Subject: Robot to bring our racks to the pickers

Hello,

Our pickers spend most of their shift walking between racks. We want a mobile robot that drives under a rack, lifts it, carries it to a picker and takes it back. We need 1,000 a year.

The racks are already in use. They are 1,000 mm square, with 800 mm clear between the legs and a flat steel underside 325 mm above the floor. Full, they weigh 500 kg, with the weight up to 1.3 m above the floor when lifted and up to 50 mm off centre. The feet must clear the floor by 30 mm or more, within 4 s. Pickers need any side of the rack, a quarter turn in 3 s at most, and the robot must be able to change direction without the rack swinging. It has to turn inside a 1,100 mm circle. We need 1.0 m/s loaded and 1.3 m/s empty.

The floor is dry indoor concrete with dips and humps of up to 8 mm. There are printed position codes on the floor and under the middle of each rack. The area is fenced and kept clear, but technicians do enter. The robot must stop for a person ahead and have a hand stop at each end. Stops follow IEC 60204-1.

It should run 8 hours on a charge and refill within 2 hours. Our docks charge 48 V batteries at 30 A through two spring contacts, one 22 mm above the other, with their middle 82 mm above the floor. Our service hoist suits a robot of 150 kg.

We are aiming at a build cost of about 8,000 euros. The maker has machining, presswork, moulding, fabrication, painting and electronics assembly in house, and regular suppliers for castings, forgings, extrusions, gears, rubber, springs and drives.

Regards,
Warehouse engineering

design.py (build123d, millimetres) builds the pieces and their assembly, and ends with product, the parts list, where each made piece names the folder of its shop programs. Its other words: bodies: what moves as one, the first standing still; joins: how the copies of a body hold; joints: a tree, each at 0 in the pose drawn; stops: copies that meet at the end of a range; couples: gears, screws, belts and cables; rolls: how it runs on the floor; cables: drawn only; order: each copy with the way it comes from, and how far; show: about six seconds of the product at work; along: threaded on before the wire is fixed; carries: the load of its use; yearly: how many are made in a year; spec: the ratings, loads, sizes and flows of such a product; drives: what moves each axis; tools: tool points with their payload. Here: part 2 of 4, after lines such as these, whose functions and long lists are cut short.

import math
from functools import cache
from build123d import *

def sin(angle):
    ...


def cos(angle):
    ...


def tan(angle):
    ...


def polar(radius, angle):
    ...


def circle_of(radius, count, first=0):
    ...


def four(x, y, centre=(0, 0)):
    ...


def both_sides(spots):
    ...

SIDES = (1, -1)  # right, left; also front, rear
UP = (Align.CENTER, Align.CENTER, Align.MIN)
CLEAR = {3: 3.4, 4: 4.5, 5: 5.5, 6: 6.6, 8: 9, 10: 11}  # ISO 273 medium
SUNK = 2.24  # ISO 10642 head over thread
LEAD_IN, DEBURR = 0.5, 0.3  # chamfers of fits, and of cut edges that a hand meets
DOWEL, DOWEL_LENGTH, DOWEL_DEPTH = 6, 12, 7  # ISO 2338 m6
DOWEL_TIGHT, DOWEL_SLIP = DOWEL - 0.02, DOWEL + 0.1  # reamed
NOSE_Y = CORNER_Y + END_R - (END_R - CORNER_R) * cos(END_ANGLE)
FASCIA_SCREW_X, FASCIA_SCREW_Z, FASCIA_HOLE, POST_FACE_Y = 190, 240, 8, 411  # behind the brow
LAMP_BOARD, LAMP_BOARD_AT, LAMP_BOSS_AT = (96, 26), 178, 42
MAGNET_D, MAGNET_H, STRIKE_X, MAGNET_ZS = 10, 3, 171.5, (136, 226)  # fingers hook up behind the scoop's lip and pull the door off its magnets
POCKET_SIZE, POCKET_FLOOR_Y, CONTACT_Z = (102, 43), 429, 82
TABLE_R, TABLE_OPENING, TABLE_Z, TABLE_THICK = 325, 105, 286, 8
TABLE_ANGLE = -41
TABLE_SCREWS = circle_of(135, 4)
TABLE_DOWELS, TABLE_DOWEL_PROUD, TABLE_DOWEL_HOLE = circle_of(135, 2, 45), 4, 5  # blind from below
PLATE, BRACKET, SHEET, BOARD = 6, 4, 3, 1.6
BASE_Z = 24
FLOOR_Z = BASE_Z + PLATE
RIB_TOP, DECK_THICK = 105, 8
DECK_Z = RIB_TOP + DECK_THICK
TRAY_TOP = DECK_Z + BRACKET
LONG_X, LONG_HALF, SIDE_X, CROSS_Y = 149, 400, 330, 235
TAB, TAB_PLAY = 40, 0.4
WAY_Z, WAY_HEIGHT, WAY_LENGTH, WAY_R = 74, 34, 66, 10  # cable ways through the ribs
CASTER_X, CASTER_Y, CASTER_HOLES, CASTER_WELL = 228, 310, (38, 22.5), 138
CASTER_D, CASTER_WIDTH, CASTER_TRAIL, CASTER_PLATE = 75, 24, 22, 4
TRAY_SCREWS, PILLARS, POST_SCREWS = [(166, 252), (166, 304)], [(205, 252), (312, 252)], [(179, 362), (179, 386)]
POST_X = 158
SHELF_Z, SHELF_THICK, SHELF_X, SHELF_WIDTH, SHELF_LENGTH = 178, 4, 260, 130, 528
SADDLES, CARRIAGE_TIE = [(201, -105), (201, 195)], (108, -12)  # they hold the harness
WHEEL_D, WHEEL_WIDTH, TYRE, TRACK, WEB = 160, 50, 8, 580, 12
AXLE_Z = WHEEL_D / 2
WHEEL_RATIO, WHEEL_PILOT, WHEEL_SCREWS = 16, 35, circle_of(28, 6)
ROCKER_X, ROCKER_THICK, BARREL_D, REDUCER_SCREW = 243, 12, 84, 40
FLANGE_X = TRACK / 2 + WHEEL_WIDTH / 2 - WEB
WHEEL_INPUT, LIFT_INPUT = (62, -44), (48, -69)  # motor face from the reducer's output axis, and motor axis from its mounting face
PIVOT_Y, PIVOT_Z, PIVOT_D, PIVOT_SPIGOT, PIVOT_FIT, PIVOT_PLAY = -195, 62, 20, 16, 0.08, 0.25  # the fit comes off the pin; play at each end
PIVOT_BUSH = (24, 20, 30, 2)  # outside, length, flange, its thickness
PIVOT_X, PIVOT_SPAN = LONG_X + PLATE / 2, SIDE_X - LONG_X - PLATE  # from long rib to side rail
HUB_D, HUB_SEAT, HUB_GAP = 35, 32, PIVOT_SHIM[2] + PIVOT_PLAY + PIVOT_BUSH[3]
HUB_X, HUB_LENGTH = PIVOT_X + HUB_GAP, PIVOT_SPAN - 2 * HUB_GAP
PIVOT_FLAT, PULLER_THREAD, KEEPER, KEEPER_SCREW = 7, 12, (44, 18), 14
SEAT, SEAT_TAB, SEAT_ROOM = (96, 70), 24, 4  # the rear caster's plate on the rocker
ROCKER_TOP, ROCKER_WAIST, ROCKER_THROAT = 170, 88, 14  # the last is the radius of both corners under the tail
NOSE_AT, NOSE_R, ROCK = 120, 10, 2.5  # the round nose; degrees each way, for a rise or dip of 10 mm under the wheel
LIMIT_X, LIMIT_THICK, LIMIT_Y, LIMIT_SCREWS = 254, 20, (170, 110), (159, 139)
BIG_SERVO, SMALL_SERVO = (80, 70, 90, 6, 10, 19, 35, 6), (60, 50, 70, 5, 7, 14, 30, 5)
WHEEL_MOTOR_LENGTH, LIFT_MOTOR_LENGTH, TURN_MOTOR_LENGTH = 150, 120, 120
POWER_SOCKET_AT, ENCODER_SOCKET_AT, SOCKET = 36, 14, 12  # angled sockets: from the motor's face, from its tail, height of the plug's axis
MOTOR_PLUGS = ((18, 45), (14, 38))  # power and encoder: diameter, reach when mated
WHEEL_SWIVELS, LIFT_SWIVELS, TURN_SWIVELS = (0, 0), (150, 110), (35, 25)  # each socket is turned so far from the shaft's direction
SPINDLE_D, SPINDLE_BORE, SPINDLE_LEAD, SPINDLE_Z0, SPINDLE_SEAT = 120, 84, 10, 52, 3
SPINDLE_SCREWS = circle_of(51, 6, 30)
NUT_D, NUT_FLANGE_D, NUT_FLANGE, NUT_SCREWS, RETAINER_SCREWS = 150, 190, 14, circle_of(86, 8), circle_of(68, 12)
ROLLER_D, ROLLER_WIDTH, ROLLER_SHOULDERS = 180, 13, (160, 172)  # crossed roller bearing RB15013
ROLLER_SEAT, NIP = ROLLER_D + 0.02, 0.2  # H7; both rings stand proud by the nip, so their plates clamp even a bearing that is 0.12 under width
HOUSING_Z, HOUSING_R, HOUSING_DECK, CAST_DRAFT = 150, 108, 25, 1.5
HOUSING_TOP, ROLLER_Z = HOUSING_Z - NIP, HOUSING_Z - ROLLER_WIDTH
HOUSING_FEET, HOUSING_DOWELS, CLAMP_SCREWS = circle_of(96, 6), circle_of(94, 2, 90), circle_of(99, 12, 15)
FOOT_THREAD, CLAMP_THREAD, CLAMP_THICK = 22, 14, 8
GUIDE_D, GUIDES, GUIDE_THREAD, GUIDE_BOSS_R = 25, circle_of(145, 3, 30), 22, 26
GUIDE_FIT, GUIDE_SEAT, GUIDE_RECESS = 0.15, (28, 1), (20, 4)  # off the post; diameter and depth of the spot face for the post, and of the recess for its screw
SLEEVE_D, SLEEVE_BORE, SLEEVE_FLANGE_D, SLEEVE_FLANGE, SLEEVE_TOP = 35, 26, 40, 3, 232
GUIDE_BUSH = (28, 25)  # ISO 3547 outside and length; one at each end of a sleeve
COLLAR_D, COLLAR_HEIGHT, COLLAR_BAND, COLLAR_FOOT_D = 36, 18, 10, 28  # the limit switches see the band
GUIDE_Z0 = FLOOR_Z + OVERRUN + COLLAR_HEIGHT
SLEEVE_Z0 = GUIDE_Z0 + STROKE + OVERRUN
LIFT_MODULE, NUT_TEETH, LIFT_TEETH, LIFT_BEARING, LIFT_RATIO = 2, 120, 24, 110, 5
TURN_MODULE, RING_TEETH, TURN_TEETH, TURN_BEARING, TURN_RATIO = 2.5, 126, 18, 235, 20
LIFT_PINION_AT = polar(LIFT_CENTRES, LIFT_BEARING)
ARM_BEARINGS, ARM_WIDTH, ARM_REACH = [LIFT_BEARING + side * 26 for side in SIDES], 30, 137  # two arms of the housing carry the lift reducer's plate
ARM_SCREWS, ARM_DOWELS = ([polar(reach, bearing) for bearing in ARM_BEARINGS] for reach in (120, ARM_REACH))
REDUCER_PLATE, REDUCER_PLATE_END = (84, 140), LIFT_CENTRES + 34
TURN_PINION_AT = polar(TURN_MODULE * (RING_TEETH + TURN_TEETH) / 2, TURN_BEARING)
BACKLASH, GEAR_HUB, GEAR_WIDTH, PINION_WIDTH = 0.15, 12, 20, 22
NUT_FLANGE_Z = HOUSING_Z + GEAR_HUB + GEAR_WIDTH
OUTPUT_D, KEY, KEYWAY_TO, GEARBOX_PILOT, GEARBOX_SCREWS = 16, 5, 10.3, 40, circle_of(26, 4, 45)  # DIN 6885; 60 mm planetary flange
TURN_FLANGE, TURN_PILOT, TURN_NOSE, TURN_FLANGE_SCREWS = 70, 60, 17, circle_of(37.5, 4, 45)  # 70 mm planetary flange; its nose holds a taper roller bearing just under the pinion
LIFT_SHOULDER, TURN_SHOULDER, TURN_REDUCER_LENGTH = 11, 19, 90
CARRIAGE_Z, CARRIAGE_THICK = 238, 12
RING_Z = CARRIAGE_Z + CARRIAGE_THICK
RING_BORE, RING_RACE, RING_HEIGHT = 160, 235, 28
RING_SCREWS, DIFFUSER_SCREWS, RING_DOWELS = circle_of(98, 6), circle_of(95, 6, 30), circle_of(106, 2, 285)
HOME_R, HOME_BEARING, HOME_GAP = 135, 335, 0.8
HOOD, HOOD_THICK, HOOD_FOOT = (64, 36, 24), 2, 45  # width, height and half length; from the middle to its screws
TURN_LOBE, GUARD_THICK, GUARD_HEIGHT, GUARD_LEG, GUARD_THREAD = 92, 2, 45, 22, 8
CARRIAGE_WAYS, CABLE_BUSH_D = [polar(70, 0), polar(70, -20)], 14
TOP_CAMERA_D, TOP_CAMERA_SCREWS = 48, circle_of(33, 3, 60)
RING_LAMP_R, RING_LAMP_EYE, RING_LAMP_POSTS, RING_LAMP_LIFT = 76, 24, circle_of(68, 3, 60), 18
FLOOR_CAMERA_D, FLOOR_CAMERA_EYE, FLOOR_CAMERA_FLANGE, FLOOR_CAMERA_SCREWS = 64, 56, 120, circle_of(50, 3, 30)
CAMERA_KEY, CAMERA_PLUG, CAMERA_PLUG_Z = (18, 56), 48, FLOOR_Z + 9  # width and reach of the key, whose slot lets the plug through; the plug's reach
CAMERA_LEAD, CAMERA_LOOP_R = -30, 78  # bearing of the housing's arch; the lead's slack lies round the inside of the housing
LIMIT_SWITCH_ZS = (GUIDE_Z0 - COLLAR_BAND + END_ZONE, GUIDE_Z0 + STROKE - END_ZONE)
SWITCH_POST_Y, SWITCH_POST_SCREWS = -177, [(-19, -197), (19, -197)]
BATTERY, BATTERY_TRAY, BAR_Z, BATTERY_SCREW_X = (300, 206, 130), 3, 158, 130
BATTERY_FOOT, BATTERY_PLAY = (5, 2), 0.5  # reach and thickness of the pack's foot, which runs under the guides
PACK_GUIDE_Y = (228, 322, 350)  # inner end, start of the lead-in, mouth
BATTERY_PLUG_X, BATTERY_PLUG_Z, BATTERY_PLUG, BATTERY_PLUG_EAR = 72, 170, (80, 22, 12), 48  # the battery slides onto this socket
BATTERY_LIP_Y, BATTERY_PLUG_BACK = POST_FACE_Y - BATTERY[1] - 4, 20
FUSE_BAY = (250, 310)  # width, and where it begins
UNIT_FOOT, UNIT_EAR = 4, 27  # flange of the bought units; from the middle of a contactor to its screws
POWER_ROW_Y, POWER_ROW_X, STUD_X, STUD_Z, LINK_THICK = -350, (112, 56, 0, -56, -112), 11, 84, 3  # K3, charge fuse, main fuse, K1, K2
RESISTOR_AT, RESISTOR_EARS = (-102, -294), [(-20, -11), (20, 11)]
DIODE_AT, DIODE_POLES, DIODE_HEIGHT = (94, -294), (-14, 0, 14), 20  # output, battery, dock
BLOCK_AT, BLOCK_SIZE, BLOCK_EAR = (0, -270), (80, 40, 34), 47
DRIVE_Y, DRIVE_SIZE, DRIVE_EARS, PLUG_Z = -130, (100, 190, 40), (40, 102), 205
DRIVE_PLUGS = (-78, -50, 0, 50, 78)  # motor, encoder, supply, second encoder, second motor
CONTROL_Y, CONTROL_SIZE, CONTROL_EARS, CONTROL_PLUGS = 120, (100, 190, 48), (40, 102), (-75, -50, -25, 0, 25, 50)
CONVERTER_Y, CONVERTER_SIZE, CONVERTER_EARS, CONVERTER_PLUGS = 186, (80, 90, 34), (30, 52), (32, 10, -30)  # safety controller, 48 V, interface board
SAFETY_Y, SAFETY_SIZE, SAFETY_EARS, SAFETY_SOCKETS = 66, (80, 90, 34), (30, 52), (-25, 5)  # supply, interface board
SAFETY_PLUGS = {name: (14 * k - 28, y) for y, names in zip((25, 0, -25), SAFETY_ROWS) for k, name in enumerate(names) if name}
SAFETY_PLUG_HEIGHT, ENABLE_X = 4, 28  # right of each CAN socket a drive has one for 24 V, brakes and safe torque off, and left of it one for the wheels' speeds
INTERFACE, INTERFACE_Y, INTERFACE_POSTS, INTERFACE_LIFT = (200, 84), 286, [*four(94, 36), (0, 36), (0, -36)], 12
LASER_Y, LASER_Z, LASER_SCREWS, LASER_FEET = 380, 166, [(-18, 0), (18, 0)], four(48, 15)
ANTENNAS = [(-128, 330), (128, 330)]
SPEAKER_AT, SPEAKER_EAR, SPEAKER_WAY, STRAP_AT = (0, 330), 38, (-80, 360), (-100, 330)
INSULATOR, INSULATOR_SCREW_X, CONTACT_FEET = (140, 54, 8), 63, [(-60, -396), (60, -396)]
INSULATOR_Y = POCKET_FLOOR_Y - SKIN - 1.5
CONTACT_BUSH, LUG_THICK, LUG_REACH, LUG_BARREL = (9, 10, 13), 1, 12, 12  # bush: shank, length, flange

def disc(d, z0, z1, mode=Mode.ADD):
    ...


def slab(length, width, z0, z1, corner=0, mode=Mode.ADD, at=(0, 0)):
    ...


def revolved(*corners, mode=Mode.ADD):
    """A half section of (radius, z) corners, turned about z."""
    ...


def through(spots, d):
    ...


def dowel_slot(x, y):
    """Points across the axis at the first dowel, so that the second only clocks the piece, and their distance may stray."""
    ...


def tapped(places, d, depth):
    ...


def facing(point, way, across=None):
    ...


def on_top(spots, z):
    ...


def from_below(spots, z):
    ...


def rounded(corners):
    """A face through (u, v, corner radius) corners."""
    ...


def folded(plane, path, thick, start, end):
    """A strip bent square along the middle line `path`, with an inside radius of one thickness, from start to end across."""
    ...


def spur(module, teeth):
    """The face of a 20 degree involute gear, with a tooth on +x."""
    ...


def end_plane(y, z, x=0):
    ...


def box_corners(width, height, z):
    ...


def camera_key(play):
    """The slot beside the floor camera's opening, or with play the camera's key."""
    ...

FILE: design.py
def tray_outline(y0):
    wide, narrow, step = TRAY_SCREWS[0][0] + 10, POST_X - 3, TRAY_SCREWS[1][1] + 12
    half = [(wide, y0, 4), (wide, step, 4), (narrow, step, 4), (narrow, POST_FACE_Y - 4, 4)]
    return rounded(half + [(-x, y, r) for x, y, r in half[::-1]])


def make_battery_tray():
    """Its lip carries the battery's socket; with the battery out, fuses and contactors lie open between its two runners."""
    lip, z, reach = BATTERY_LIP_Y - BATTERY_TRAY / 2, BATTERY_PLUG_Z - DECK_Z, BATTERY_PLUG_EAR + 11
    with BuildPart() as tray:
        extrude(tray_outline(CROSS_Y), BATTERY_TRAY)
        folded(Plane.YZ, [(lip, z + 20), (lip, BATTERY_TRAY / 2), (CROSS_Y + 10, BATTERY_TRAY / 2)], BATTERY_TRAY, -BATTERY_PLUG_X - reach, reach - BATTERY_PLUG_X)
        through(both_sides(TRAY_SCREWS), CLEAR[6])
        slab(FUSE_BAY[0], 2 * (NOSE_Y - FUSE_BAY[1]), 0, BATTERY_TRAY, 10, Mode.SUBTRACT, (0, NOSE_Y))
        with BuildSketch(end_plane(lip, z, -BATTERY_PLUG_X)):
            RectangleRounded(BATTERY_PLUG[0] + 2, BATTERY_PLUG[1] + 2, 4)
            with Locations(*both_sides([(BATTERY_PLUG_EAR, 0)])):
                Circle(CLEAR[5] / 2)  # wide, so that the socket is set to the battery
        extrude(amount=BATTERY_TRAY, both=True, mode=Mode.SUBTRACT)
    return tray.part


def make_battery_guide():
    """Leads the pack onto its socket and holds its foot down."""
    (y0, knee, y1), inner, outer = PACK_GUIDE_Y, BATTERY[0] / 2 + BATTERY_PLAY, TRAY_SCREWS[0][0] + 9
    with BuildPart() as guide:
        extrude(rounded([(inner, y0, 2), (outer, y0, 4), (outer, y1, 4), (POST_X, y1, 2), (inner, knee, 20)]), BRACKET)
        through(TRAY_SCREWS, CLEAR[6])
    return guide.part


def make_guide_packer():
    (x, y0), (_, y1) = TRAY_SCREWS
    with BuildPart() as packer:
        slab(18, y1 - y0 + 24, 0, SHEET, 4, at=(x, (y0 + y1) / 2))
        through(TRAY_SCREWS, CLEAR[6])
    return packer.part


def make_battery_bar():
    with BuildPart() as bar:
        slab(2 * STRIKE_X + 15, 24, 0, SHEET, 4)
        through(both_sides([(STRIKE_X, 0), (BATTERY_SCREW_X, 0)]), CLEAR[4])
    return bar.part


def make_front_tray():
    with BuildPart() as tray:
        extrude(tray_outline(CROSS_Y + 3), BRACKET)
        through(both_sides(TRAY_SCREWS), CLEAR[6])
        through([(x, INTERFACE_Y + y) for x, y in INTERFACE_POSTS], 3)
        through([(x, LASER_Y + y) for x, y in LASER_FEET], 4)
        through(ANTENNAS, CLEAR[6])
        through([SPEAKER_WAY], CABLE_BUSH_D)
    return tray.part


def make_laser_bracket():
    rise, half, foot = LASER_Z - TRAY_TOP - SHEET / 2, 32, LASER_FEET[0][0] + 8
    with BuildPart() as bracket:
        folded(Plane.XZ, [(-foot, SHEET / 2), (-half, SHEET / 2), (-half, rise), (half, rise), (half, SHEET / 2), (foot, SHEET / 2)], SHEET, -24, 24)
        through(LASER_FEET + LASER_SCREWS, CLEAR[4])
    return bracket.part


def make_contact_bracket():
    y = -INSULATOR_Y + INSULATOR[2] + BRACKET / 2
    with BuildPart() as bracket:
        folded(Plane.YZ, [(CONTACT_FEET[0][1] + 8, FLOOR_Z + BRACKET / 2), (y, FLOOR_Z + BRACKET / 2), (y, CONTACT_Z + 22)], BRACKET, -INSULATOR[0] / 2, INSULATOR[0] / 2)
        extrude(Plane.XZ.offset(-y) * rounded([(x, z, 5) for x, z in box_corners(100, 60, CONTACT_Z + 8)]), BRACKET, both=True, mode=Mode.SUBTRACT)
        through(CONTACT_FEET, CLEAR[5])
        with Locations(*[end_plane(y, CONTACT_Z, side * INSULATOR_SCREW_X) for side in SIDES]):
            disc(4, -BRACKET, BRACKET, Mode.SUBTRACT)
    return bracket.part


def make_switch_bracket():
    y = SWITCH_POST_Y - BRACKET / 2
    with BuildPart() as bracket:
        folded(Plane.YZ, [(SWITCH_POST_SCREWS[0][1] - 8, FLOOR_Z + BRACKET / 2), (y, FLOOR_Z + BRACKET / 2), (y, LIMIT_SWITCH_ZS[1] + 11)], BRACKET, -27, 27)
        through(SWITCH_POST_SCREWS, CLEAR[5])
        with Locations(*[end_plane(y, z) for z in LIMIT_SWITCH_ZS]):
            disc(8, -BRACKET / 2, BRACKET / 2, Mode.SUBTRACT)  # M8 x 1
    return bracket.part


SHELF_HOLES = [spot for ears, y in ((DRIVE_EARS, DRIVE_Y), (CONTROL_EARS, CONTROL_Y), (CONVERTER_EARS, CONVERTER_Y), (SAFETY_EARS, SAFETY_Y)) for spot in four(*ears, (SHELF_X, y))] + SADDLES


def make_shelf():
    """Spreads the heat of a servo drive; drilled for either side."""
    with BuildPart() as shelf:
        slab(SHELF_WIDTH, SHELF_LENGTH, 0, SHELF_THICK, 6, at=(SHELF_X, 0))
        through([(x, s * y) for x, y in PILLARS for s in SIDES], CLEAR[6])
        through(SHELF_HOLES, 4)
    return shelf.part


def make_link_bar():
    reach = (POWER_ROW_X[0] - POWER_ROW_X[1]) / 2 - STUD_X
    with BuildPart() as link:
        slab(2 * reach + 16, 16, 0, LINK_THICK, 4)
        through(both_sides([(reach, 0)]), CLEAR[6])
    return link.part


# Wheel drives

ROCKER_PIVOT = (PIVOT_Y, PIVOT_Z - AXLE_Z)


def make_rocker():
    """Lying flat: x forward from the axle, y up from it. Its tail reaches over the cross rib to the caster's seat."""
    cheek, neck, seat = REDUCER_SCREW + 11, NOSE_R - 4, DECK_Z - AXLE_Z
    keel, top, waist = ROCKER_PIVOT[1] - HUB_SEAT / 2 - 10, ROCKER_TOP - AXLE_Z, ROCKER_WAIST - AXLE_Z
    toe, heel = (s * (SEAT[1] / 2 - 4) - CASTER_Y for s in SIDES)
    with BuildPart() as rocker:
        extrude(rounded([(-cheek - 2, -cheek, 10), (cheek + 2, -cheek, 10), (cheek + 14, -18, 20), (NOSE_AT, -neck, 0), (NOSE_AT, neck, 0), (cheek + 14, 18, 20), (cheek + 2, cheek, 10),
                         (-cheek - 2, cheek, 10), (PIVOT_Y + 65, waist, 30), (55 - CROSS_Y, top, 30), (toe - 12, top, 20), (heel, seat + 10, 4), (heel, seat, 0),
                         (toe, seat, 0), (toe + 6, seat + 8, ROCKER_THROAT), (19 - CROSS_Y, seat + 8, ROCKER_THROAT), (PIVOT_Y - 28, keel, 24), (-cheek - 30, keel + 5, 20)]), ROCKER_THICK)
        slab(SEAT_TAB, 2 * (DECK_THICK - 1), 0, ROCKER_THICK, at=(-CASTER_Y, seat))
        with Locations((NOSE_AT, 0)):
            disc(2 * NOSE_R, 0, ROCKER_THICK)
        for at, d in (((0, 0), BARREL_D), (ROCKER_PIVOT, HUB_SEAT)):
            with Locations(at):
                chamfered_bore(d, 0, ROCKER_THICK)
        through(four(REDUCER_SCREW, REDUCER_SCREW), CLEAR[6])
    return rocker.part


def make_rocker_hub():
    """Welded through the rocker, against its shoulder, and then reamed right through; a bush sits in each end."""
    seat, shoulder, c = HUB_SEAT / 2 - 0.04, ROCKER_X - HUB_X, LEAD_IN
    with BuildPart() as hub:
        revolved((0, 0), (HUB_D / 2, 0), (HUB_D / 2, shoulder), (seat, shoulder), (seat, HUB_LENGTH - c), (seat - c, HUB_LENGTH), (0, HUB_LENGTH))
        chamfered_bore(PIVOT_BUSH[0], 0, HUB_LENGTH)
    return hub.part


def make_caster_seat():
    with BuildPart() as seat:
        slab(*SEAT, 0, DECK_THICK, 12)
        slab(ROCKER_THICK + TAB_PLAY, SEAT_TAB + TAB_PLAY, 0, DECK_THICK, mode=Mode.SUBTRACT, at=(ROCKER_X + ROCKER_THICK / 2 - CASTER_X, 0))
        through(four(*CASTER_HOLES), 8)
    return seat.part


def chamfered_bore(d, z0, z1, ends=(True, True)):
    """A bore at the present places, with a lead-in at its lower and upper end."""
    low, high = (LEAD_IN * end for end in ends)
    corners = [(0, z0), (d / 2 + low, z0), *[(d / 2, z0 + low)] * ends[0], *[(d / 2, z1 - high)] * ends[1], (d / 2 + high, z1), (0, z1)]
    with BuildPart() as bore:
        revolved(*corners)
    add(bore.part, mode=Mode.SUBTRACT)


PIVOT_END = PIVOT_SPAN + PLATE + BRACKET


def make_pivot_pin():
    """Its shoulder stops on the long rib; the keeper lies on its flat and holds it in. The thread takes a puller."""
    run, spigot, c = (PIVOT_D - PIVOT_FIT) / 2, (PIVOT_SPIGOT - PIVOT_FIT) / 2, LEAD_IN
    with BuildPart() as pin:
        revolved((0, -PLATE - 1), (spigot - 2 * c, -PLATE - 1), (spigot, -PLATE), (spigot, 0), (run - c, 0), (run, 2 * c), (run, PIVOT_END - c), (run - c, PIVOT_END), (0, PIVOT_END))
        slab(PIVOT_D, PIVOT_D, PIVOT_END - BRACKET, PIVOT_END, mode=Mode.SUBTRACT, at=(-PIVOT_FLAT - PIVOT_D / 2, 0))
        tapped([Pos(0, 0, PIVOT_END)], 6, PULLER_THREAD)
    return pin.part


def make_pin_keeper():
    with BuildPart() as keeper:
        slab(*KEEPER, 0, BRACKET, 3)
        through(both_sides([(KEEPER_SCREW, 0)]), CLEAR[5])
    return keeper.part


def make_pivot_bush():
    outside, length, flange, thick = PIVOT_BUSH
    with BuildPart() as bush:
        revolved((PIVOT_D / 2, thick), (flange / 2, thick), (flange / 2, 0), (outside / 2, 0), (outside / 2, LEAD_IN - length), (outside / 2 - LEAD_IN, -length), (PIVOT_D / 2, -length))
    return bush.part


def make_limit_block():
    """Lying flat: x forward, y up from the base plate. The rocker's nose swings between its jaws."""
    back, front = LIMIT_Y
    gap, middle, throat = NOSE_R + (NOSE_AT - PIVOT_Y) * sin(ROCK), AXLE_Z - FLOOR_Z, NOSE_AT + NOSE_R + 3
    with BuildPart() as block:
        extrude(rounded([(back, 0, 0), (front, 0, 0), (front, middle - gap, 2), (throat, middle - gap, 6), (throat, middle + gap, 6), (front, middle + gap, 2),
                         (front, middle + gap + 14, 2), (throat + 20, middle + gap + 14, 8), (back, middle - gap + 10, 8)]), LIMIT_THICK, dir=(0, 0, 1))
        tapped([facing((y, 0, LIMIT_THICK / 2), (0, -1, 0)) for y in LIMIT_SCREWS], 8, 12)
    return block.part


def make_wheel_hub():
    rim, cup, pilot, back, c = WHEEL_D / 2 - TYRE, WHEEL_D / 2 - TYRE - 8, WHEEL_PILOT / 2, WEB - WHEEL_WIDTH, LEAD_IN
    with BuildPart() as hub:
        revolved((pilot, c), (pilot + c, 0), (cup - 3, 0), (cup, -3), (cup, back + 1), (cup + 1, back), (rim, back), (rim, WEB), (pilot, WEB))
        through(WHEEL_SCREWS, CLEAR[8])
    return hub.part


def make_tyre():
    rim, tread, half = WHEEL_D / 2 - TYRE, WHEEL_D / 2, WHEEL_WIDTH / 2
    with BuildPart() as tyre:
        with BuildSketch(Plane.XZ):
            with BuildLine():
                Polyline((tread - 1, half - 2), (tread - 3, half), (rim, half), (rim, -half), (tread - 3, -half), (tread - 1, 2 - half))
                ThreePointArc((tread - 1, 2 - half), (tread, 0), (tread - 1, half - 2))
            make_face()
        revolve(axis=Axis.Z)
    return tyre.part


# Lift

def housing_casting(stock=0):
    """The lift housing as cast, with `stock` on the faces that are machined. It tapers down from its top, the parting."""
    top, deck, foot, boss = HOUSING_TOP + stock, HOUSING_Z - HOUSING_DECK, FLOOR_Z - stock, SLEEVE_Z0 + SLEEVE_FLANGE - stock
    bore = ROLLER_SHOULDERS[1] / 2

    def at(radius, z):
        return radius - (HOUSING_Z - z) * tan(CAST_DRAFT)

    with BuildPart() as casting:
        revolved((0, top), (at(HOUSING_R, top), top), (at(HOUSING_R, deck), deck), (at(102, deck - 12), deck - 12), (at(102, foot), foot), (0, foot))
        for x, y in GUIDES:
            with Locations((x, y, boss)):
                Cone(at(GUIDE_BOSS_R, boss), at(GUIDE_BOSS_R, top), top - boss, align=UP)
            with BuildSketch(Plane.XY.offset(deck + 2)), Locations(Rot(0, 0, math.degrees(math.atan2(y, x)))), Locations((115, 0)):
                Rectangle(60, 2 * at(GUIDE_BOSS_R - 3, deck + 2))
            extrude(amount=top - deck - 2, taper=-CAST_DRAFT)
        for bearing in ARM_BEARINGS:
            with BuildSketch(Plane.XY.offset(deck + 2)), Locations(Rot(0, 0, bearing)):
                SlotCenterPoint((HOUSING_R, 0), (ARM_REACH, 0), ARM_WIDTH)
            extrude(amount=top - deck - 2, taper=-CAST_DRAFT)
        with Locations(*on_top(HOUSING_FEET, foot)):
            Cone(at(14, foot), at(14, top), top - foot, align=UP)
        revolved((0, top), (bore - 3, top), (bore - 2, deck), (bore - 2, deck - 0.1), (bore + 1, deck - 10), (bore + 3, foot), (0, foot), mode=Mode.SUBTRACT)
        with BuildSketch(Plane(Rot(0, 0, CAMERA_LEAD) * Plane.YZ.offset(60).location)):  # arch for the floor camera's lead
            Polygon((-16, foot), (16, foot), (10, FLOOR_Z + 22), (-10, FLOOR_Z + 22), align=None)
        extrude(amount=60, mode=Mode.SUBTRACT)
    return casting.part


def make_lift_housing():
    with BuildPart() as housing:
        add(housing_casting())
        disc(ROLLER_SHOULDERS[1], HOUSING_Z - HOUSING_DECK - 8, HOUSING_TOP, Mode.SUBTRACT)
        chamfered_bore(ROLLER_SEAT, ROLLER_Z, HOUSING_TOP, (False, True))
        with Locations(*GUIDES):
            chamfered_bore(SLEEVE_D, SLEEVE_Z0 + SLEEVE_FLANGE, HOUSING_TOP, (False, True))
        tapped(on_top(CLAMP_SCREWS, HOUSING_TOP), 5, CLAMP_THREAD)
        tapped(on_top(ARM_SCREWS, HOUSING_TOP), 6, CLAMP_THREAD)
        tapped(from_below(HOUSING_FEET, FLOOR_Z), 8, FOOT_THREAD)
        with Locations(*HOUSING_DOWELS):
            disc(DOWEL_TIGHT, FLOOR_Z, FLOOR_Z + DOWEL_DEPTH, Mode.SUBTRACT)
        with Locations(*ARM_DOWELS):
            disc(DOWEL_TIGHT, HOUSING_TOP - DOWEL_DEPTH, HOUSING_TOP, Mode.SUBTRACT)
    return housing.part


def make_guide_sleeve():
    """Pressed into the housing from below, 0.07 tight; it reaches up past the nut gear to just under the carriage."""
    press, neck, deck, length = SLEEVE_D / 2 + 0.035, SLEEVE_D / 2 - 0.25, HOUSING_Z - SLEEVE_Z0, SLEEVE_TOP - SLEEVE_Z0
    with BuildPart() as sleeve:
        revolved((0, 0), (SLEEVE_FLANGE_D / 2, 0), (SLEEVE_FLANGE_D / 2, SLEEVE_FLANGE), (press, SLEEVE_FLANGE), (press, deck), (neck, deck + 1), (neck, length - LEAD_IN), (neck - LEAD_IN, length), (0, length))
        Hole(SLEEVE_BORE / 2)
        chamfered_bore(GUIDE_BUSH[0], 0, GUIDE_BUSH[1], (True, False))
        chamfered_bore(GUIDE_BUSH[0], length - GUIDE_BUSH[1], length, (False, True))
    return sleeve.part


def make_guide_bush():
    with BuildPart() as bush:
        disc(GUIDE_BUSH[0], 0, GUIDE_BUSH[1])
        chamfer(bush.edges().filter_by(GeomType.CIRCLE), LEAD_IN)
        chamfered_bore(GUIDE_D + 0.06, 0, GUIDE_BUSH[1])
    return bush.part

def make_guide_post():
    length = CARRIAGE_Z + GUIDE_SEAT[1] - GUIDE_Z0
    with BuildPart() as post:
        disc(GUIDE_D - GUIDE_FIT, 0, length)
        chamfer(post.edges().filter_by(GeomType.CIRCLE), LEAD_IN)
        tapped([Pos(0, 0, length)], 10, GUIDE_THREAD)
        tapped([Rot(180, 0, 0)], 8, GUIDE_THREAD)
    return post.part


COLLAR_WEB, COLLAR_RECESS = 9.5, 15


def make_stop_collar():
    rim, foot, step, bore, head = COLLAR_D / 2, COLLAR_FOOT_D / 2, COLLAR_HEIGHT - COLLAR_BAND, CLEAR[8] / 2, COLLAR_RECESS / 2
    with BuildPart() as collar:
        revolved((head, 0), (foot - LEAD_IN, 0), (foot, LEAD_IN), (foot, step), (rim, step), (rim, COLLAR_HEIGHT), (bore, COLLAR_HEIGHT), (bore, COLLAR_HEIGHT - COLLAR_WEB), (head, COLLAR_HEIGHT - COLLAR_WEB))
    return collar.part


LIFT_REDUCER_PLACE = Pos(*LIFT_PINION_AT, HOUSING_TOP) * Rot(0, 0, LIFT_BEARING - 180)
TURN_REDUCER_PLACE = Pos(*TURN_PINION_AT, CARRIAGE_Z)
HOOD_SCREWS = [(LIFT_PINION_AT[0] + x, LIFT_PINION_AT[1] + y) for x, y in circle_of(HOOD_FOOT, 2, LIFT_BEARING - 90)]


def make_clamp_plate():
    """Bears on the split outer ring of the nut's bearing, clear of the housing, and holds it shut."""
    with BuildPart() as plate:
        disc(2 * HOUSING_R, 0, CLAMP_THICK)
        Hole(ROLLER_SHOULDERS[1] / 2)
        through(CLAMP_SCREWS, CLEAR[5])
    return plate.part


def make_reducer_plate():
    """The lift's reducer hangs under it. Two dowels and the reducer's pilot set the gears' centres."""
    with BuildPart() as plate:
        with BuildSketch():
            with Locations(Rot(0, 0, LIFT_BEARING)), Locations((REDUCER_PLATE_END - REDUCER_PLATE[0] / 2, 0)):
                RectangleRounded(*REDUCER_PLATE, 8)
            Circle(HOUSING_R + 1, mode=Mode.SUBTRACT)
        extrude(amount=PLATE)
        through(ARM_SCREWS, CLEAR[6])
        through(ARM_DOWELS, DOWEL_SLIP)
        with Locations(LIFT_PINION_AT):
            chamfered_bore(GEARBOX_PILOT, 0, PLATE, (True, False))
        through([LIFT_REDUCER_PLACE * Pos(x, y) for x, y in GEARBOX_SCREWS], CLEAR[5])
        through(HOOD_SCREWS, 4)
    return plate.part


def make_pinion_hood():
    """Covers the lift pinion and its mesh; y runs away from the nut."""
    (width, height, half), thick = HOOD, HOOD_THICK
    foot, leg, roof, back = HOOD_FOOT + 7, width / 2, height - thick / 2, half + 4 * thick
    with BuildPart() as hood:
        folded(Plane.XZ, [(-foot, thick / 2), (-leg, thick / 2), (-leg, roof), (leg, roof), (leg, thick / 2), (foot, thick / 2)], thick, -half, half - 3)
        folded(Plane.YZ, [(-back, roof), (back, roof), (back, 2 * thick)], thick, 2.5 * thick - leg, leg - 2.5 * thick)
        through(both_sides([(HOOD_FOOT, 0)]), CLEAR[4])
    return hood.part


def make_retainer():
    """Clamps the bearing's inner ring to the nut."""
    with BuildPart() as retainer:
        disc(ROLLER_SHOULDERS[0], 0, PLATE)
        Hole(SPINDLE_D / 2 + 2)
        through(RETAINER_SCREWS, CLEAR[4])
    return retainer.part


def make_nut_gear():
    with BuildPart() as gear:
        extrude(Pos(0, 0, GEAR_HUB) * spur(LIFT_MODULE, NUT_TEETH), GEAR_WIDTH, dir=(0, 0, 1))
        disc(ROLLER_SHOULDERS[0], 0, GEAR_HUB)
        chamfered_bore(NUT_D, 0, GEAR_HUB + GEAR_WIDTH, (False, True))
        through(NUT_SCREWS, 6)
    return gear.part


def pinion(module, teeth):
    with BuildPart() as gear:
        extrude(spur(module, teeth), PINION_WIDTH, dir=(0, 0, 1))
        chamfered_bore(OUTPUT_D, 0, PINION_WIDTH, (True, False))
        slab(KEYWAY_TO, KEY, 0, PINION_WIDTH, mode=Mode.SUBTRACT, at=(KEYWAY_TO / 2, 0))
    return gear.part


def make_lift_pinion():
    return pinion(LIFT_MODULE, LIFT_TEETH)


def make_turn_pinion():
    return pinion(TURN_MODULE, TURN_TEETH)


HOME_AT = polar(HOME_R, HOME_BEARING)
TURN_REDUCER_SCREWS = [(TURN_PINION_AT[0] + x, TURN_PINION_AT[1] + y) for x, y in TURN_FLANGE_SCREWS]


def guard_screws(reach):
    """Round the turn pinion, at half the carriage's thickness, looking outward."""
    return [Pos(*TURN_PINION_AT) * facing((*polar(reach, bearing), CARRIAGE_THICK / 2), (*polar(1, bearing), 0)) for bearing in (180, 270)]


def make_pinion_guard():
    """Shuts the turn pinion's mesh off from a hand under the raised turntable."""
    with BuildPart() as guard:
        with BuildSketch(Plane(Pos(*TURN_PINION_AT) * Rot(0, 0, TURN_BEARING))):
            SlotCenterPoint((-GUARD_LEG, 0), (0, 0), TURN_LOBE + 2 * GUARD_THICK)
            SlotCenterPoint((-GUARD_LEG, 0), (0, 0), TURN_LOBE, mode=Mode.SUBTRACT)
            split(bisect_by=Plane.YZ.offset(-GUARD_LEG))
        extrude(amount=GUARD_HEIGHT)
        with Locations(*guard_screws(TURN_LOBE / 2)):
            disc(CLEAR[4], -1, GUARD_THICK, Mode.SUBTRACT)
    return guard.part


def make_carriage():
    hub = RING_RACE / 2
    with BuildPart() as carriage:
        with BuildSketch() as outline:
            Circle(hub)
            for (x, y), width in [*((spot, 50) for spot in GUIDES), (TURN_PINION_AT, TURN_LOBE), (HOME_AT, 26)]:
                SlotCenterPoint((x / 2, y / 2), (x, y), width)
            fillet([v for v in outline.vertices() if abs(Vector(v).length - hub) < 0.01 and abs(v.Y) > 1], 3)
        extrude(amount=CARRIAGE_THICK)
        through([(0, 0)], TOP_CAMERA_D + 2)
        chamfered_bore(SPINDLE_D, 0, SPINDLE_SEAT, (True, False))
        with Locations(*GUIDES):
            disc(GUIDE_SEAT[0], 0, GUIDE_SEAT[1], Mode.SUBTRACT)
        with Locations(*on_top(GUIDES, CARRIAGE_THICK)):
            CounterBoreHole(CLEAR[10] / 2, GUIDE_RECESS[0] / 2, GUIDE_RECESS[1])
        with Locations(TURN_PINION_AT):
            chamfered_bore(TURN_PILOT, 0, CARRIAGE_THICK, (True, False))
        through(TURN_REDUCER_SCREWS, CLEAR[5])
        through(SPINDLE_SCREWS, CLEAR[8])
        through(CARRIAGE_WAYS, CABLE_BUSH_D)
        through(RING_SCREWS + [HOME_AT], 8)  # the home switch's is M8 x 1
        with Locations(RING_DOWELS[0]):
            chamfered_bore(DOWEL_SLIP, 0, CARRIAGE_THICK, (False, True))
        extrude(dowel_slot(*RING_DOWELS[1]), CARRIAGE_THICK, mode=Mode.SUBTRACT)
        chamfer(carriage.edges(Select.LAST).group_by(Axis.Z)[-1], LEAD_IN)
        through(TOP_CAMERA_SCREWS + [CARRIAGE_TIE], 4)
        tapped(guard_screws(TURN_LOBE / 2), 4, GUARD_THREAD)
        through(RING_LAMP_POSTS, 3)
    return carriage.part


# Circuit boards

def make_lamp_board():
    with BuildPart() as board:
        slab(*LAMP_BOARD, 0, BOARD, 2)
        through(both_sides([(LAMP_BOSS_AT, 0)]), 3.2)
    return board.part


def make_ring_lamp_board():
    with BuildPart() as board:
        disc(2 * RING_LAMP_R, 0, BOARD)
        Hole(RING_LAMP_EYE)
        through(RING_LAMP_POSTS, 3.2)
    return board.part


def make_interface_board():
    with BuildPart() as board:
        slab(*INTERFACE, 0, BOARD, 3)
        through(INTERFACE_POSTS, 3.2)
    return board.part


# Bought drive units. Shafts lie along z, and the mounting face is z = 0.

def servo_screws(size):
    return circle_of(size[2] / 2, 4, 45)


def servo_plugs(size, length, swivels):
    """The elbows of the power and the encoder socket, looking the way that their leads leave."""
    return [facing((0, size[0] / 2 + SOCKET, z), (sin(swivel), 0, cos(swivel)), (0, 1, 0)) for z, swivel in zip((-POWER_SOCKET_AT, ENCODER_SOCKET_AT - length), swivels)]


def servo_case(size, length, swivels):
    frame, pilot, circle, screw, flange, shaft, _, _ = size
    notch = frame / 2 - circle / 2 * cos(45) + screw + 0.5
    with BuildPart() as case:
        slab(frame, frame, -length + 2 * ENCODER_SOCKET_AT, 0, 4)  # stator and brake
        slab(frame - 6, frame - 6, -length, -length + 2 * ENCODER_SOCKET_AT, 8)  # encoder
        for spot in four(frame / 2, frame / 2):
            slab(2 * notch, 2 * notch, -length, -flange, 4, Mode.SUBTRACT, spot)
        disc(pilot - 0.03, 0, 3)
        for elbow, (d, reach) in zip(servo_plugs(size, length, swivels), MOTOR_PLUGS):
            with BuildSketch(Plane(elbow)), Locations(((d / 2 - SOCKET - 4) / 2, 0)):
                RectangleRounded(SOCKET + 4 + d / 2, d, 3)
            extrude(amount=d / 2, both=True)
            with Locations(elbow):
                disc(d - 1, 0, reach - 8)
                disc(d - 5, 0, reach)  # the plug's cable gland
        through(servo_screws(size), CLEAR[screw])
        disc(shaft + 0.2, 7 - length, 3, Mode.SUBTRACT)
        disc(frame / 2 + 1, -length * 0.55 - 0.5, -flange - 4.5, Mode.SUBTRACT)
    return case.part


def keyed(d, key, z0, z1, play=0, mode=Mode.ADD):
    """A shaft with its parallel key (DIN 6885), or with play the bore for it."""
    disc(d - 0.02 + play, z0, z1, mode)
    slab(d / 2 + 0.4 * key + play, key - 0.02 + play, z0 + 3 * (not play), z1 - 2 * (not play), mode=mode, at=((d / 2 + 0.4 * key + play) / 2, 0))


def servo_rotor(size, length):
    frame, _, _, _, flange, shaft, reach, key = size
    with BuildPart() as rotor:
        disc(shaft - 0.02, 8 - length, 4)
        disc(frame / 2, -length * 0.55, -flange - 5)
        keyed(shaft, key, 4, reach)
    return rotor.part


def make_wheel_motor():
    return servo_case(BIG_SERVO, WHEEL_MOTOR_LENGTH, WHEEL_SWIVELS)


def make_wheel_rotor():
    return servo_rotor(BIG_SERVO, WHEEL_MOTOR_LENGTH)


def make_lift_motor():
    return servo_case(SMALL_SERVO, LIFT_MOTOR_LENGTH, LIFT_SWIVELS)


def make_lift_rotor():
    return servo_rotor(SMALL_SERVO, LIFT_MOTOR_LENGTH)


def make_turn_motor():
    return servo_case(SMALL_SERVO, TURN_MOTOR_LENGTH, TURN_SWIVELS)


def make_turn_rotor():
    return servo_rotor(SMALL_SERVO, TURN_MOTOR_LENGTH)


# where a motor sits on its reducer
WHEEL_MOTOR_SEAT = facing((0, *WHEEL_INPUT), (0, -1, 0), (1, 0, 0))
LIFT_MOTOR_SEAT = facing((0, *LIFT_INPUT), (0, -1, 0), (1, 0, 0))
TURN_MOTOR_SEAT = Pos(0, 0, -TURN_REDUCER_LENGTH)
INPUT_D, THREAD_DEPTH = 28, 12


def reducer_input(size, length):
    """The keyed hub that takes the motor's shaft, and its pinion shaft."""
    with BuildPart() as hub:
        disc(INPUT_D, 5, length)
        disc(INPUT_D + 8, 10, 18)  # its bearing
        keyed(size[5], size[7], 5, size[6] + 1, 0.02, Mode.SUBTRACT)
    return hub.part


def motor_socket(seat, size, length):
    with Locations(seat):
        disc(size[1], 0, 4, Mode.SUBTRACT)
        disc(INPUT_D + 0.4, 0, length + 0.5, Mode.SUBTRACT)
        disc(INPUT_D + 8.2, 9.9, 18.1, Mode.SUBTRACT)
    with Locations(*[seat * Pos(x, y) for x, y in servo_screws(size)]):
        disc(size[3], 0, THREAD_DEPTH, Mode.SUBTRACT)


WHEEL_FLANGE_Z = FLANGE_X - ROCKER_X


def make_wheel_reducer():
    frame, (face, axis) = BIG_SERVO[0], WHEEL_INPUT
    with BuildPart() as case:
        slab(2 * REDUCER_SCREW + 18, 2 * REDUCER_SCREW + 18, -8, 0, 9)
        disc(BARREL_D - 0.04, 0, WHEEL_FLANGE_Z - 8)
        chamfer(case.edges().group_by(Axis.Z)[-1], 1)
        slab(frame - 8, frame - 4, axis - frame / 2 + 2, -8, 12)
        with BuildSketch(Plane(WHEEL_MOTOR_SEAT)):
            RectangleRounded(frame, frame, 4)
        extrude(amount=26)
        revolved((0, WHEEL_FLANGE_Z), (37.2, WHEEL_FLANGE_Z), (37.2, WHEEL_FLANGE_Z - 18.3), (30.2, WHEEL_FLANGE_Z - 18.3), (30.2, 3.7), (20.2, 3.7), (20.2, axis), (0, axis), mode=Mode.SUBTRACT)
        motor_socket(WHEEL_MOTOR_SEAT, BIG_SERVO, face + 10)
        with Locations(*four(REDUCER_SCREW, REDUCER_SCREW)):
            disc(6, -10, 0, Mode.SUBTRACT)
    return case.part


def make_wheel_output():
    with BuildPart() as output:
        disc(40, WHEEL_INPUT[1] + INPUT_D / 2 + 0.2, 4)
        disc(60, 4, WHEEL_FLANGE_Z - 18)
        disc(74, WHEEL_FLANGE_Z - 18, WHEEL_FLANGE_Z)
        disc(WHEEL_PILOT - 0.03, WHEEL_FLANGE_Z, WHEEL_FLANGE_Z + 6)
        chamfer(output.edges().group_by(Axis.Z)[-1], LEAD_IN)
        with Locations(*WHEEL_SCREWS):
            disc(8, WHEEL_FLANGE_Z - 15, WHEEL_FLANGE_Z, Mode.SUBTRACT)
    return output.part


def make_wheel_input():
    return reducer_input(BIG_SERVO, WHEEL_INPUT[0] + 10)


# the output's bearings: diameter, from z, to z
LIFT_OUTPUT_BEARINGS, TURN_OUTPUT_BEARINGS = [(40, -34, -16)], [(47, -1, 14), (47, -26, -11)]


def gearbox_front(flange, pilot, nose, screws, bearings, length, inner):
    """The output end of a planetary reducer."""
    slab(flange, flange, -THREAD_DEPTH - 2, 0, 8)
    disc(flange - 2, -length, -THREAD_DEPTH)
    disc(pilot - 0.03, 0, nose)
    disc(20.2, inner, nose, Mode.SUBTRACT)
    for d, z0, z1 in bearings:
        disc(d + 0.4, z0 - 0.3, z1 + 0.3, Mode.SUBTRACT)
    with Locations(*screws):
        disc(5, -THREAD_DEPTH, 0, Mode.SUBTRACT)


def gearbox_output(shoulder_z, bearings, inner):
    end = shoulder_z + PINION_WIDTH - 1
    with BuildPart() as output:
        disc(20, inner, shoulder_z)
        for bearing in bearings:
            disc(*bearing)
        keyed(OUTPUT_D, KEY, shoulder_z, end)
        disc(6, end - 14, end, Mode.SUBTRACT)
    return output.part


def make_lift_reducer():
    frame, (face, axis) = SMALL_SERVO[0], LIFT_INPUT
    with BuildPart() as case:
        with BuildSketch(Plane(LIFT_MOTOR_SEAT)):
            RectangleRounded(frame, frame, 4)
        extrude(amount=face + frame / 2)
        gearbox_front(frame, GEARBOX_PILOT, 3, GEARBOX_SCREWS, LIFT_OUTPUT_BEARINGS, -axis - frame / 2, axis)
        motor_socket(LIFT_MOTOR_SEAT, SMALL_SERVO, face + 10)
    return case.part


def make_lift_output():
    return gearbox_output(LIFT_SHOULDER, LIFT_OUTPUT_BEARINGS, LIFT_INPUT[1] + INPUT_D / 2 + 0.2)


def make_lift_input():
    return reducer_input(SMALL_SERVO, LIFT_INPUT[0] + 10)


TURN_INPUT_LENGTH = 40


def make_turn_reducer():
    with BuildPart() as case:
        slab(SMALL_SERVO[0], SMALL_SERVO[0], -TURN_REDUCER_LENGTH, 20 - TURN_REDUCER_LENGTH, 4)
        gearbox_front(TURN_FLANGE, TURN_PILOT, TURN_NOSE, TURN_FLANGE_SCREWS, TURN_OUTPUT_BEARINGS, TURN_REDUCER_LENGTH - 20, -TURN_REDUCER_LENGTH)
        motor_socket(TURN_MOTOR_SEAT, SMALL_SERVO, TURN_INPUT_LENGTH)
    return case.part


def make_turn_output():
    return gearbox_output(TURN_SHOULDER, TURN_OUTPUT_BEARINGS, TURN_INPUT_LENGTH + 0.2 - TURN_REDUCER_LENGTH)


def make_turn_input():
    return reducer_input(SMALL_SERVO, TURN_INPUT_LENGTH)


SPINDLE_TOP = CARRIAGE_Z + SPINDLE_SEAT
NUT_Z0 = ROLLER_Z + NIP


def make_ball_screw():
    with BuildPart() as screw:
        disc(SPINDLE_D - 0.03, SPINDLE_Z0, SPINDLE_TOP)
        chamfer(screw.edges().filter_by(GeomType.CIRCLE), 1)
        Hole(SPINDLE_BORE / 2)
        with Locations(*SPINDLE_SCREWS):
            disc(8, SPINDLE_TOP - 20, SPINDLE_TOP, Mode.SUBTRACT)
    return screw.part


def make_ball_nut():
    bore, body, top = SPINDLE_D / 2 + 0.05, NUT_D / 2 - 0.01, NUT_FLANGE_Z + NUT_FLANGE
    with BuildPart() as nut:
        revolved((bore, NUT_Z0), (body - 1, NUT_Z0), (body, NUT_Z0 + 1), (body, NUT_FLANGE_Z), (NUT_FLANGE_D / 2, NUT_FLANGE_Z), (NUT_FLANGE_D / 2, top), (bore, top))
        through(NUT_SCREWS, CLEAR[6])
        with Locations(*RETAINER_SCREWS):
            disc(4, NUT_Z0, NUT_Z0 + 10, Mode.SUBTRACT)
    return nut.part


def ring(outside, bore, height):
    with BuildPart() as part:
        disc(outside, 0, height)
        Hole(bore / 2)
    return part.part


ROLLER_RACE = (ROLLER_D + NUT_D) / 2


def make_bearing_inner_ring():
    with BuildPart() as inner:
        revolved((NUT_D / 2, 0), (ROLLER_RACE / 2 - 1, 0), (ROLLER_RACE / 2 - 1, 3), (ROLLER_RACE / 2 + 2.5, ROLLER_WIDTH / 2), (ROLLER_RACE / 2 - 1, ROLLER_WIDTH - 3), (ROLLER_RACE / 2 - 1, ROLLER_WIDTH), (NUT_D / 2, ROLLER_WIDTH))
    return inner.part


def make_bearing_outer_ring():
    race = ROLLER_RACE / 2 + 0.1
    with BuildPart() as outer:
        revolved((ROLLER_D / 2, 0), (race - 1, 0), (race - 1, 3), (race + 2.5, ROLLER_WIDTH / 2), (race - 1, ROLLER_WIDTH - 3), (race - 1, ROLLER_WIDTH), (ROLLER_D / 2, ROLLER_WIDTH))
    return outer.part


RING_SINK, RING_STEP = 9, TABLE_Z - RING_Z - RING_HEIGHT


def make_slewing_inner_ring():
    race, balls = RING_RACE / 2 - 0.1, (RING_STEP + RING_HEIGHT) / 2
    with BuildPart() as inner:
        revolved((RING_BORE / 2, 0), (race, 0), (race, balls - 6), (race + 6, balls), (race, balls + 6), (race, RING_HEIGHT), (RING_BORE / 2, RING_HEIGHT))
        with Locations(*on_top(RING_SCREWS, RING_HEIGHT)):
            CounterBoreHole(CLEAR[8] / 2, 7.5, RING_SINK)
        with Locations(*DIFFUSER_SCREWS):
            disc(4, RING_HEIGHT - 10, RING_HEIGHT, Mode.SUBTRACT)
        with Locations(*RING_DOWELS):
            disc(DOWEL_TIGHT, 0, DOWEL_DEPTH, Mode.SUBTRACT)
    return inner.part


FLAG_AT = polar(HOME_R, HOME_BEARING - TABLE_ANGLE)


def make_slewing_outer_ring():
    race, balls = RING_RACE / 2, (RING_HEIGHT - RING_STEP) / 2
    with BuildPart() as outer:
        extrude(spur(TURN_MODULE, RING_TEETH), GEAR_WIDTH, dir=(0, 0, 1))
        disc(300, GEAR_WIDTH, RING_HEIGHT)
        revolved((0, 0), (race, 0), (race, balls - 6), (race + 6, balls), (race, balls + 6), (race, RING_HEIGHT), (0, RING_HEIGHT), mode=Mode.SUBTRACT)
        with Locations(*TABLE_SCREWS):
            disc(8, RING_HEIGHT - 15, RING_HEIGHT, Mode.SUBTRACT)
        with Locations(*TABLE_DOWELS):
            disc(DOWEL_TIGHT, RING_HEIGHT + TABLE_DOWEL_PROUD - DOWEL_LENGTH, RING_HEIGHT, Mode.SUBTRACT)
        with Locations(FLAG_AT):
            disc(5, 0, 10, Mode.SUBTRACT)
    return outer.part


def make_caster_top():
    under = RIB_TOP - CASTER_PLATE
    with BuildPart() as top:
        slab(*SEAT, under, RIB_TOP, 12)
        disc(66, under - 8, under)
        through(four(*CASTER_HOLES), CLEAR[8])
        disc(20.2, under - 8, under, Mode.SUBTRACT)
        disc(30.2, under - 3.1, under + 1.1, Mode.SUBTRACT)
    return top.part


def make_caster_fork():
    race = RIB_TOP - CASTER_PLATE - 8.1
    with BuildPart() as fork:
        disc(70, race - 9, race)
        disc(20, race, race + 6)
        disc(30, race + 5.1, race + 9.1)
        with BuildSketch(Plane.YZ):
            Polygon((-30, race - 8), (-CASTER_TRAIL - 13, CASTER_D / 2), (-CASTER_TRAIL + 13, CASTER_D / 2), (28, race - 8), align=None)
            with Locations((-CASTER_TRAIL, CASTER_D / 2)):
                Circle(13)
        extrude(amount=5.5, both=True)
        with Locations(facing((0, -CASTER_TRAIL, CASTER_D / 2), (1, 0, 0))):
            reach = CASTER_WIDTH + 6
            disc(12, -reach, reach)
            disc(20, reach - 2.9, reach)
            disc(20, -reach, 2.9 - reach)
    return fork.part


def make_caster_wheel():
    with BuildPart() as wheel:
        disc(CASTER_D, 0, CASTER_WIDTH)
        fillet(wheel.edges().filter_by(GeomType.CIRCLE), 3)
        disc(46, CASTER_WIDTH - 3, CASTER_WIDTH, Mode.SUBTRACT)
        Hole(6.05)
    return wheel.part


# Bought electrics. Cases stand on z = 0; switches have their panel's face there.

def sockets(places, d=14, length=10):
    with Locations(*places):
        disc(d, -1, length)


def boxed(size, ears, fins=0):
    """A case on a flange with four screw holes, with ribs on its lid."""
    width, length, height = size
    slab(width, 2 * ears[1] + 14, 0, UNIT_FOOT, 4)
    through(four(*ears), CLEAR[4])
    slab(width, length, UNIT_FOOT, height, 3)
    for k in range(fins):
        slab(2, length - 10, height, height + 8, at=((k - (fins - 1) / 2) * 10, 0))


SHELF_TOP = SHELF_Z + SHELF_THICK


def flank_sockets(size, spots):
    sockets([facing((-size[0] / 2, y, PLUG_Z - SHELF_TOP), (-1, 0, 0)) for y in spots], 18)


def make_servo_drive():
    with BuildPart() as drive:
        boxed(DRIVE_SIZE, DRIVE_EARS, 9)
        flank_sockets(DRIVE_SIZE, DRIVE_PLUGS)
        sockets([facing((x, s * DRIVE_SIZE[1] / 2, PLUG_Z - SHELF_TOP), (0, s, 0)) for s in SIDES for x in (-ENABLE_X, 0, ENABLE_X)])  # each is looped through from end to end
    return drive.part


def make_controller():
    with BuildPart() as controller:
        boxed(CONTROL_SIZE, CONTROL_EARS, 9)
        flank_sockets(CONTROL_SIZE, CONTROL_PLUGS)
        sockets([facing((x, CONTROL_SIZE[1] / 2, PLUG_Z - SHELF_TOP), (0, 1, 0)) for x in (-20, 0)], 7)  # antennas
    return controller.part


def make_converter():
    with BuildPart() as converter:
        boxed(CONVERTER_SIZE, CONVERTER_EARS, 7)
        flank_sockets(CONVERTER_SIZE, CONVERTER_PLUGS)
    return converter.part


def make_safety_controller():
    with BuildPart() as controller:
        boxed(SAFETY_SIZE, SAFETY_EARS)
        flank_sockets(SAFETY_SIZE, SAFETY_SOCKETS)
        for spot in SAFETY_PLUGS.values():
            slab(10, 20, SAFETY_SIZE[2], SAFETY_SIZE[2] + SAFETY_PLUG_HEIGHT, at=spot)
    return controller.part


BATTERY_INSERTS = [facing((side * BATTERY_SCREW_X, -BATTERY[1] / 2, BAR_Z - DECK_Z - BATTERY_TRAY), (0, 1, 0)) for side in SIDES]


def make_battery():
    width, length, height = BATTERY
    with BuildPart() as battery:
        Box(width, length, height, align=UP)
        fillet(battery.edges().filter_by(lambda edge: edge.center().Z > 0), 4)
        slab(width + 2 * BATTERY_FOOT[0], length, 0, BATTERY_FOOT[1], 10)
        with BuildSketch(end_plane(length / 2, BATTERY_PLUG_Z - DECK_Z - BATTERY_TRAY, BATTERY_PLUG_X)):  # sunk inlet for power and CAN
            RectangleRounded(BATTERY_PLUG[0] + 1, BATTERY_PLUG[1] + 1, 3.5)
        extrude(amount=-BATTERY_PLUG[2], mode=Mode.SUBTRACT)
        slab(130, 80, height - 70, height - 6, 4, Mode.SUBTRACT, (0, -length / 2))
        with Locations(facing((0, 8 - length / 2, height - 38), (1, 0, 0))):  # sunk handle, with 25 for the fingers all round
            disc(14, -66, 66)
        with Locations(*BATTERY_INSERTS):
            disc(4, 0, 8, Mode.SUBTRACT)
    return battery.part


def make_battery_socket():
    """Its flange lies on z = 0, and its nose points down."""
    width, height, depth = BATTERY_PLUG
    with BuildPart() as socket:
        slab(width, height, BATTERY_LIP_Y - BATTERY_TRAY - POST_FACE_Y + BATTERY[1] - depth, BATTERY_PLUG_BACK, 3)
        chamfer(socket.edges().group_by(Axis.Z)[0], 2)
        slab(2 * BATTERY_PLUG_EAR + 14, height + 6, 0, 6, 4)
        through(both_sides([(BATTERY_PLUG_EAR, 0)]), 4)
    return socket.part


def studded(body):
    """Flange and M6 studs of a contactor or fuse holder."""
    top = STUD_Z - FLOOR_Z
    slab(40, 2 * UNIT_EAR + 12, 0, UNIT_FOOT, 6)
    through([(0, s * UNIT_EAR) for s in SIDES], CLEAR[4])
    add(body)
    with Locations(*both_sides([(STUD_X, 0)])):
        disc(13, top - 4, top)
        disc(6, top, top + 13)


def make_contactor():
    with BuildPart() as contactor:
        studded(Solid.make_cylinder(20, STUD_Z - FLOOR_Z - 4))
        sockets([facing((12, 14, 22), (0, 1, 0))], 8)
    return contactor.part


def make_charge_fuse():
    with BuildPart() as fuse:
        studded(Pos(-20, -14) * Solid.make_box(40, 28, STUD_Z - FLOOR_Z - 4))
    return fuse.part


def make_fuse():
    with BuildPart() as fuse:
        add(make_charge_fuse())
        sockets([facing((-STUD_X, 14, 42), (0, 1, 0))], 8)  # outlet of the 5 A fuse
    return fuse.part


def make_precharge_resistor():
    with BuildPart() as resistor:
        slab(50, 30, 0, UNIT_FOOT, 2)
        through(RESISTOR_EARS, CLEAR[4])
        slab(50, 14, UNIT_FOOT, 16)
        sockets([facing((side * 25, 0, 10), (side, 0, 0)) for side in SIDES], 5, 6)
    return resistor.part


def make_wake_diode():
    with BuildPart() as diode:
        slab(50, 30, 0, UNIT_FOOT, 2)
        through(RESISTOR_EARS, CLEAR[4])
        slab(44, 14, UNIT_FOOT, DIODE_HEIGHT - 4, 2)
        sockets(on_top([(x, 0) for x in DIODE_POLES], DIODE_HEIGHT - 4), 8, 4)
    return diode.part


def make_strip_lug():
    """An angled cable lug: its eye lies on z = 0, and its barrel stands beside it."""
    with BuildPart() as lug:
        with BuildSketch():
            SlotCenterPoint((LUG_REACH / 2, 0), (0, 0), 11)
        extrude(amount=LUG_THICK)
        Hole(CLEAR[4] / 2)
        with Locations((LUG_REACH, 0)):
            disc(7, 0, LUG_BARREL)
    return lug.part


def make_terminal_block():
    with BuildPart() as block:
        slab(2 * BLOCK_EAR + 12, 24, 0, UNIT_FOOT, 4)
        through(both_sides([(BLOCK_EAR, 0)]), CLEAR[4])
        slab(*BLOCK_SIZE[:2], 0, BLOCK_SIZE[2], 3)
        for x in (-24, -8, 8, 24):
            slab(10, 26, BLOCK_SIZE[2] - 4, BLOCK_SIZE[2], 2, Mode.SUBTRACT, (x, 0))
    return block.part


def make_speaker():
    with BuildPart() as speaker:
        slab(2 * SPEAKER_EAR + 12, 66, 0, UNIT_FOOT, 16)
        through(both_sides([(SPEAKER_EAR, 0)]), CLEAR[4])
        revolved((0, 0), (31, 0), (31, 6), (18, 18), (20, 18), (20, 30), (0, 30))
        revolved((0, 0), (28, 0), (8, 12), (0, 10), mode=Mode.SUBTRACT)
    return speaker.part


def make_floor_camera():
    """A code reader that looks down through its hood, with a lamp ring round the lens. It goes in from below, already plugged in; the top of its flange is z = 0."""
    eye, body, flange = FLOOR_CAMERA_EYE / 2, (FLOOR_CAMERA_D - TAB_PLAY) / 2, FLOOR_CAMERA_FLANGE / 2
    with BuildPart() as camera:
        revolved((eye, -UNIT_FOOT), (flange, -UNIT_FOOT), (flange, 0), (body, 0), (body, 62), (0, 62), (0, 40), (11, 40), (11, 56), (16, 56), (16, 52), (eye, 48))
        slab(44, 44, 62, 98, 5)
        extrude(camera_key(TAB_PLAY), PLATE - 1)
        with Locations(*from_below(FLOOR_CAMERA_SCREWS, -UNIT_FOOT)):
            CounterSinkHole(CLEAR[4] / 2, 2 * SUNK, counter_sink_angle=90)
        sockets([end_plane(body, CAMERA_PLUG_Z - BASE_Z).location], 10, CAMERA_PLUG - body)
    return camera.part


def make_top_camera():
    with BuildPart() as camera:
        revolved((0, -45), (TOP_CAMERA_D / 2, -45), (TOP_CAMERA_D / 2, 0), (40, 0), (40, UNIT_FOOT), (18, UNIT_FOOT), (18, 16), (15, 16), (15, 27), (12, 27), (12, 24), (0, 25))
        through(TOP_CAMERA_SCREWS, CLEAR[4])
        sockets([facing((17, 0, 10), (1, 0, 0))], 10, 8)
    return camera.part


def make_laser_scanner():
    with BuildPart() as scanner:
        slab(50, 50, 0, 34, 4)
        revolved((0, 34), (23, 34), (20, 62), (22, 62), (22, 70), (0, 70))
        with Locations(*LASER_SCREWS):
            disc(4, 0, 8, Mode.SUBTRACT)
        sockets([facing((0, -25, 16), (0, -1, 0))], 12, 8)
        sockets([facing((-15, -25, 16), (0, -1, 0))], 8, 8)  # choice of field, and its outputs
    return scanner.part


def make_antenna():
    with BuildPart() as antenna:
        revolved((0, -11), (3, -11), (3, 0), (11, 0), (11, 14), (5, 20), (4, 80), (0, 82))
    return antenna.part


def make_proximity_switch():
    """M8 x 1, with its sensing face on z = 0."""
    with BuildPart() as switch:
        disc(8, -32, 0)
        disc(6, -36, -32)
    return switch.part

def make_stop_button():
    with BuildPart() as stop:
        revolved((0, -24), (11, -24), (11, 0), (14.5, 0), (14.5, 8), (11, 10), (11, 14), (20, 16), (20, 23), (17, 26), (0, 28))
        disc(20, -46, -24)  # two contacts, normally closed
    return stop.part


def make_metal_button():
    with BuildPart() as button:
        revolved((0, -28), (8, -28), (8, 0), (9.5, 0), (9.5, 1), (8, 2.5), (6.5, 2.5), (6.5, 1.5), (6, 1.5), (6, 3), (0, 3.3))
    return button.part


def make_main_switch():
    with BuildPart() as switch:
        revolved((0, -18), (7, -18), (7, -12), (10, -12), (10, 0), (11.5, 0), (11.5, 2), (8.5, 2), (8, 4), (0, 4.5))
    return switch.part


def make_earth_strap():
    with BuildPart() as strap:
        folded(Plane.YZ, [(10, -1), (-14, -1), (-14, 1 - BASE_Z), (-30, 1 - BASE_Z)], 2, -10, 10)  # its tail trails on the floor
        Hole(CLEAR[5] / 2)
    return strap.part


def make_edge_grommet():
    """U-section strip round a cable way in a rib, which lies across z = 0."""
    with BuildPart() as grommet:
        slab(WAY_LENGTH + 4, WAY_HEIGHT + 4, -PLATE / 2 - 1, PLATE / 2 + 1, WAY_R + 2)
        slab(WAY_LENGTH + 6, WAY_HEIGHT + 6, -PLATE / 2, PLATE / 2, mode=Mode.SUBTRACT)
        slab(WAY_LENGTH, WAY_HEIGHT, -PLATE / 2, PLATE / 2, WAY_R)
        slab(WAY_LENGTH - 2, WAY_HEIGHT - 2, -PLATE, PLATE, WAY_R - 1, Mode.SUBTRACT)
    return grommet.part


def make_cable_bush():
    outside = CABLE_BUSH_D / 2
    with BuildPart() as bush:
        revolved((outside - 1.5, 1.5), (outside + 1.5, 1.5), (outside + 1.5, 0), (outside, 0), (outside, -CARRIAGE_THICK), (outside - 1.5, -CARRIAGE_THICK))
    return bush.part
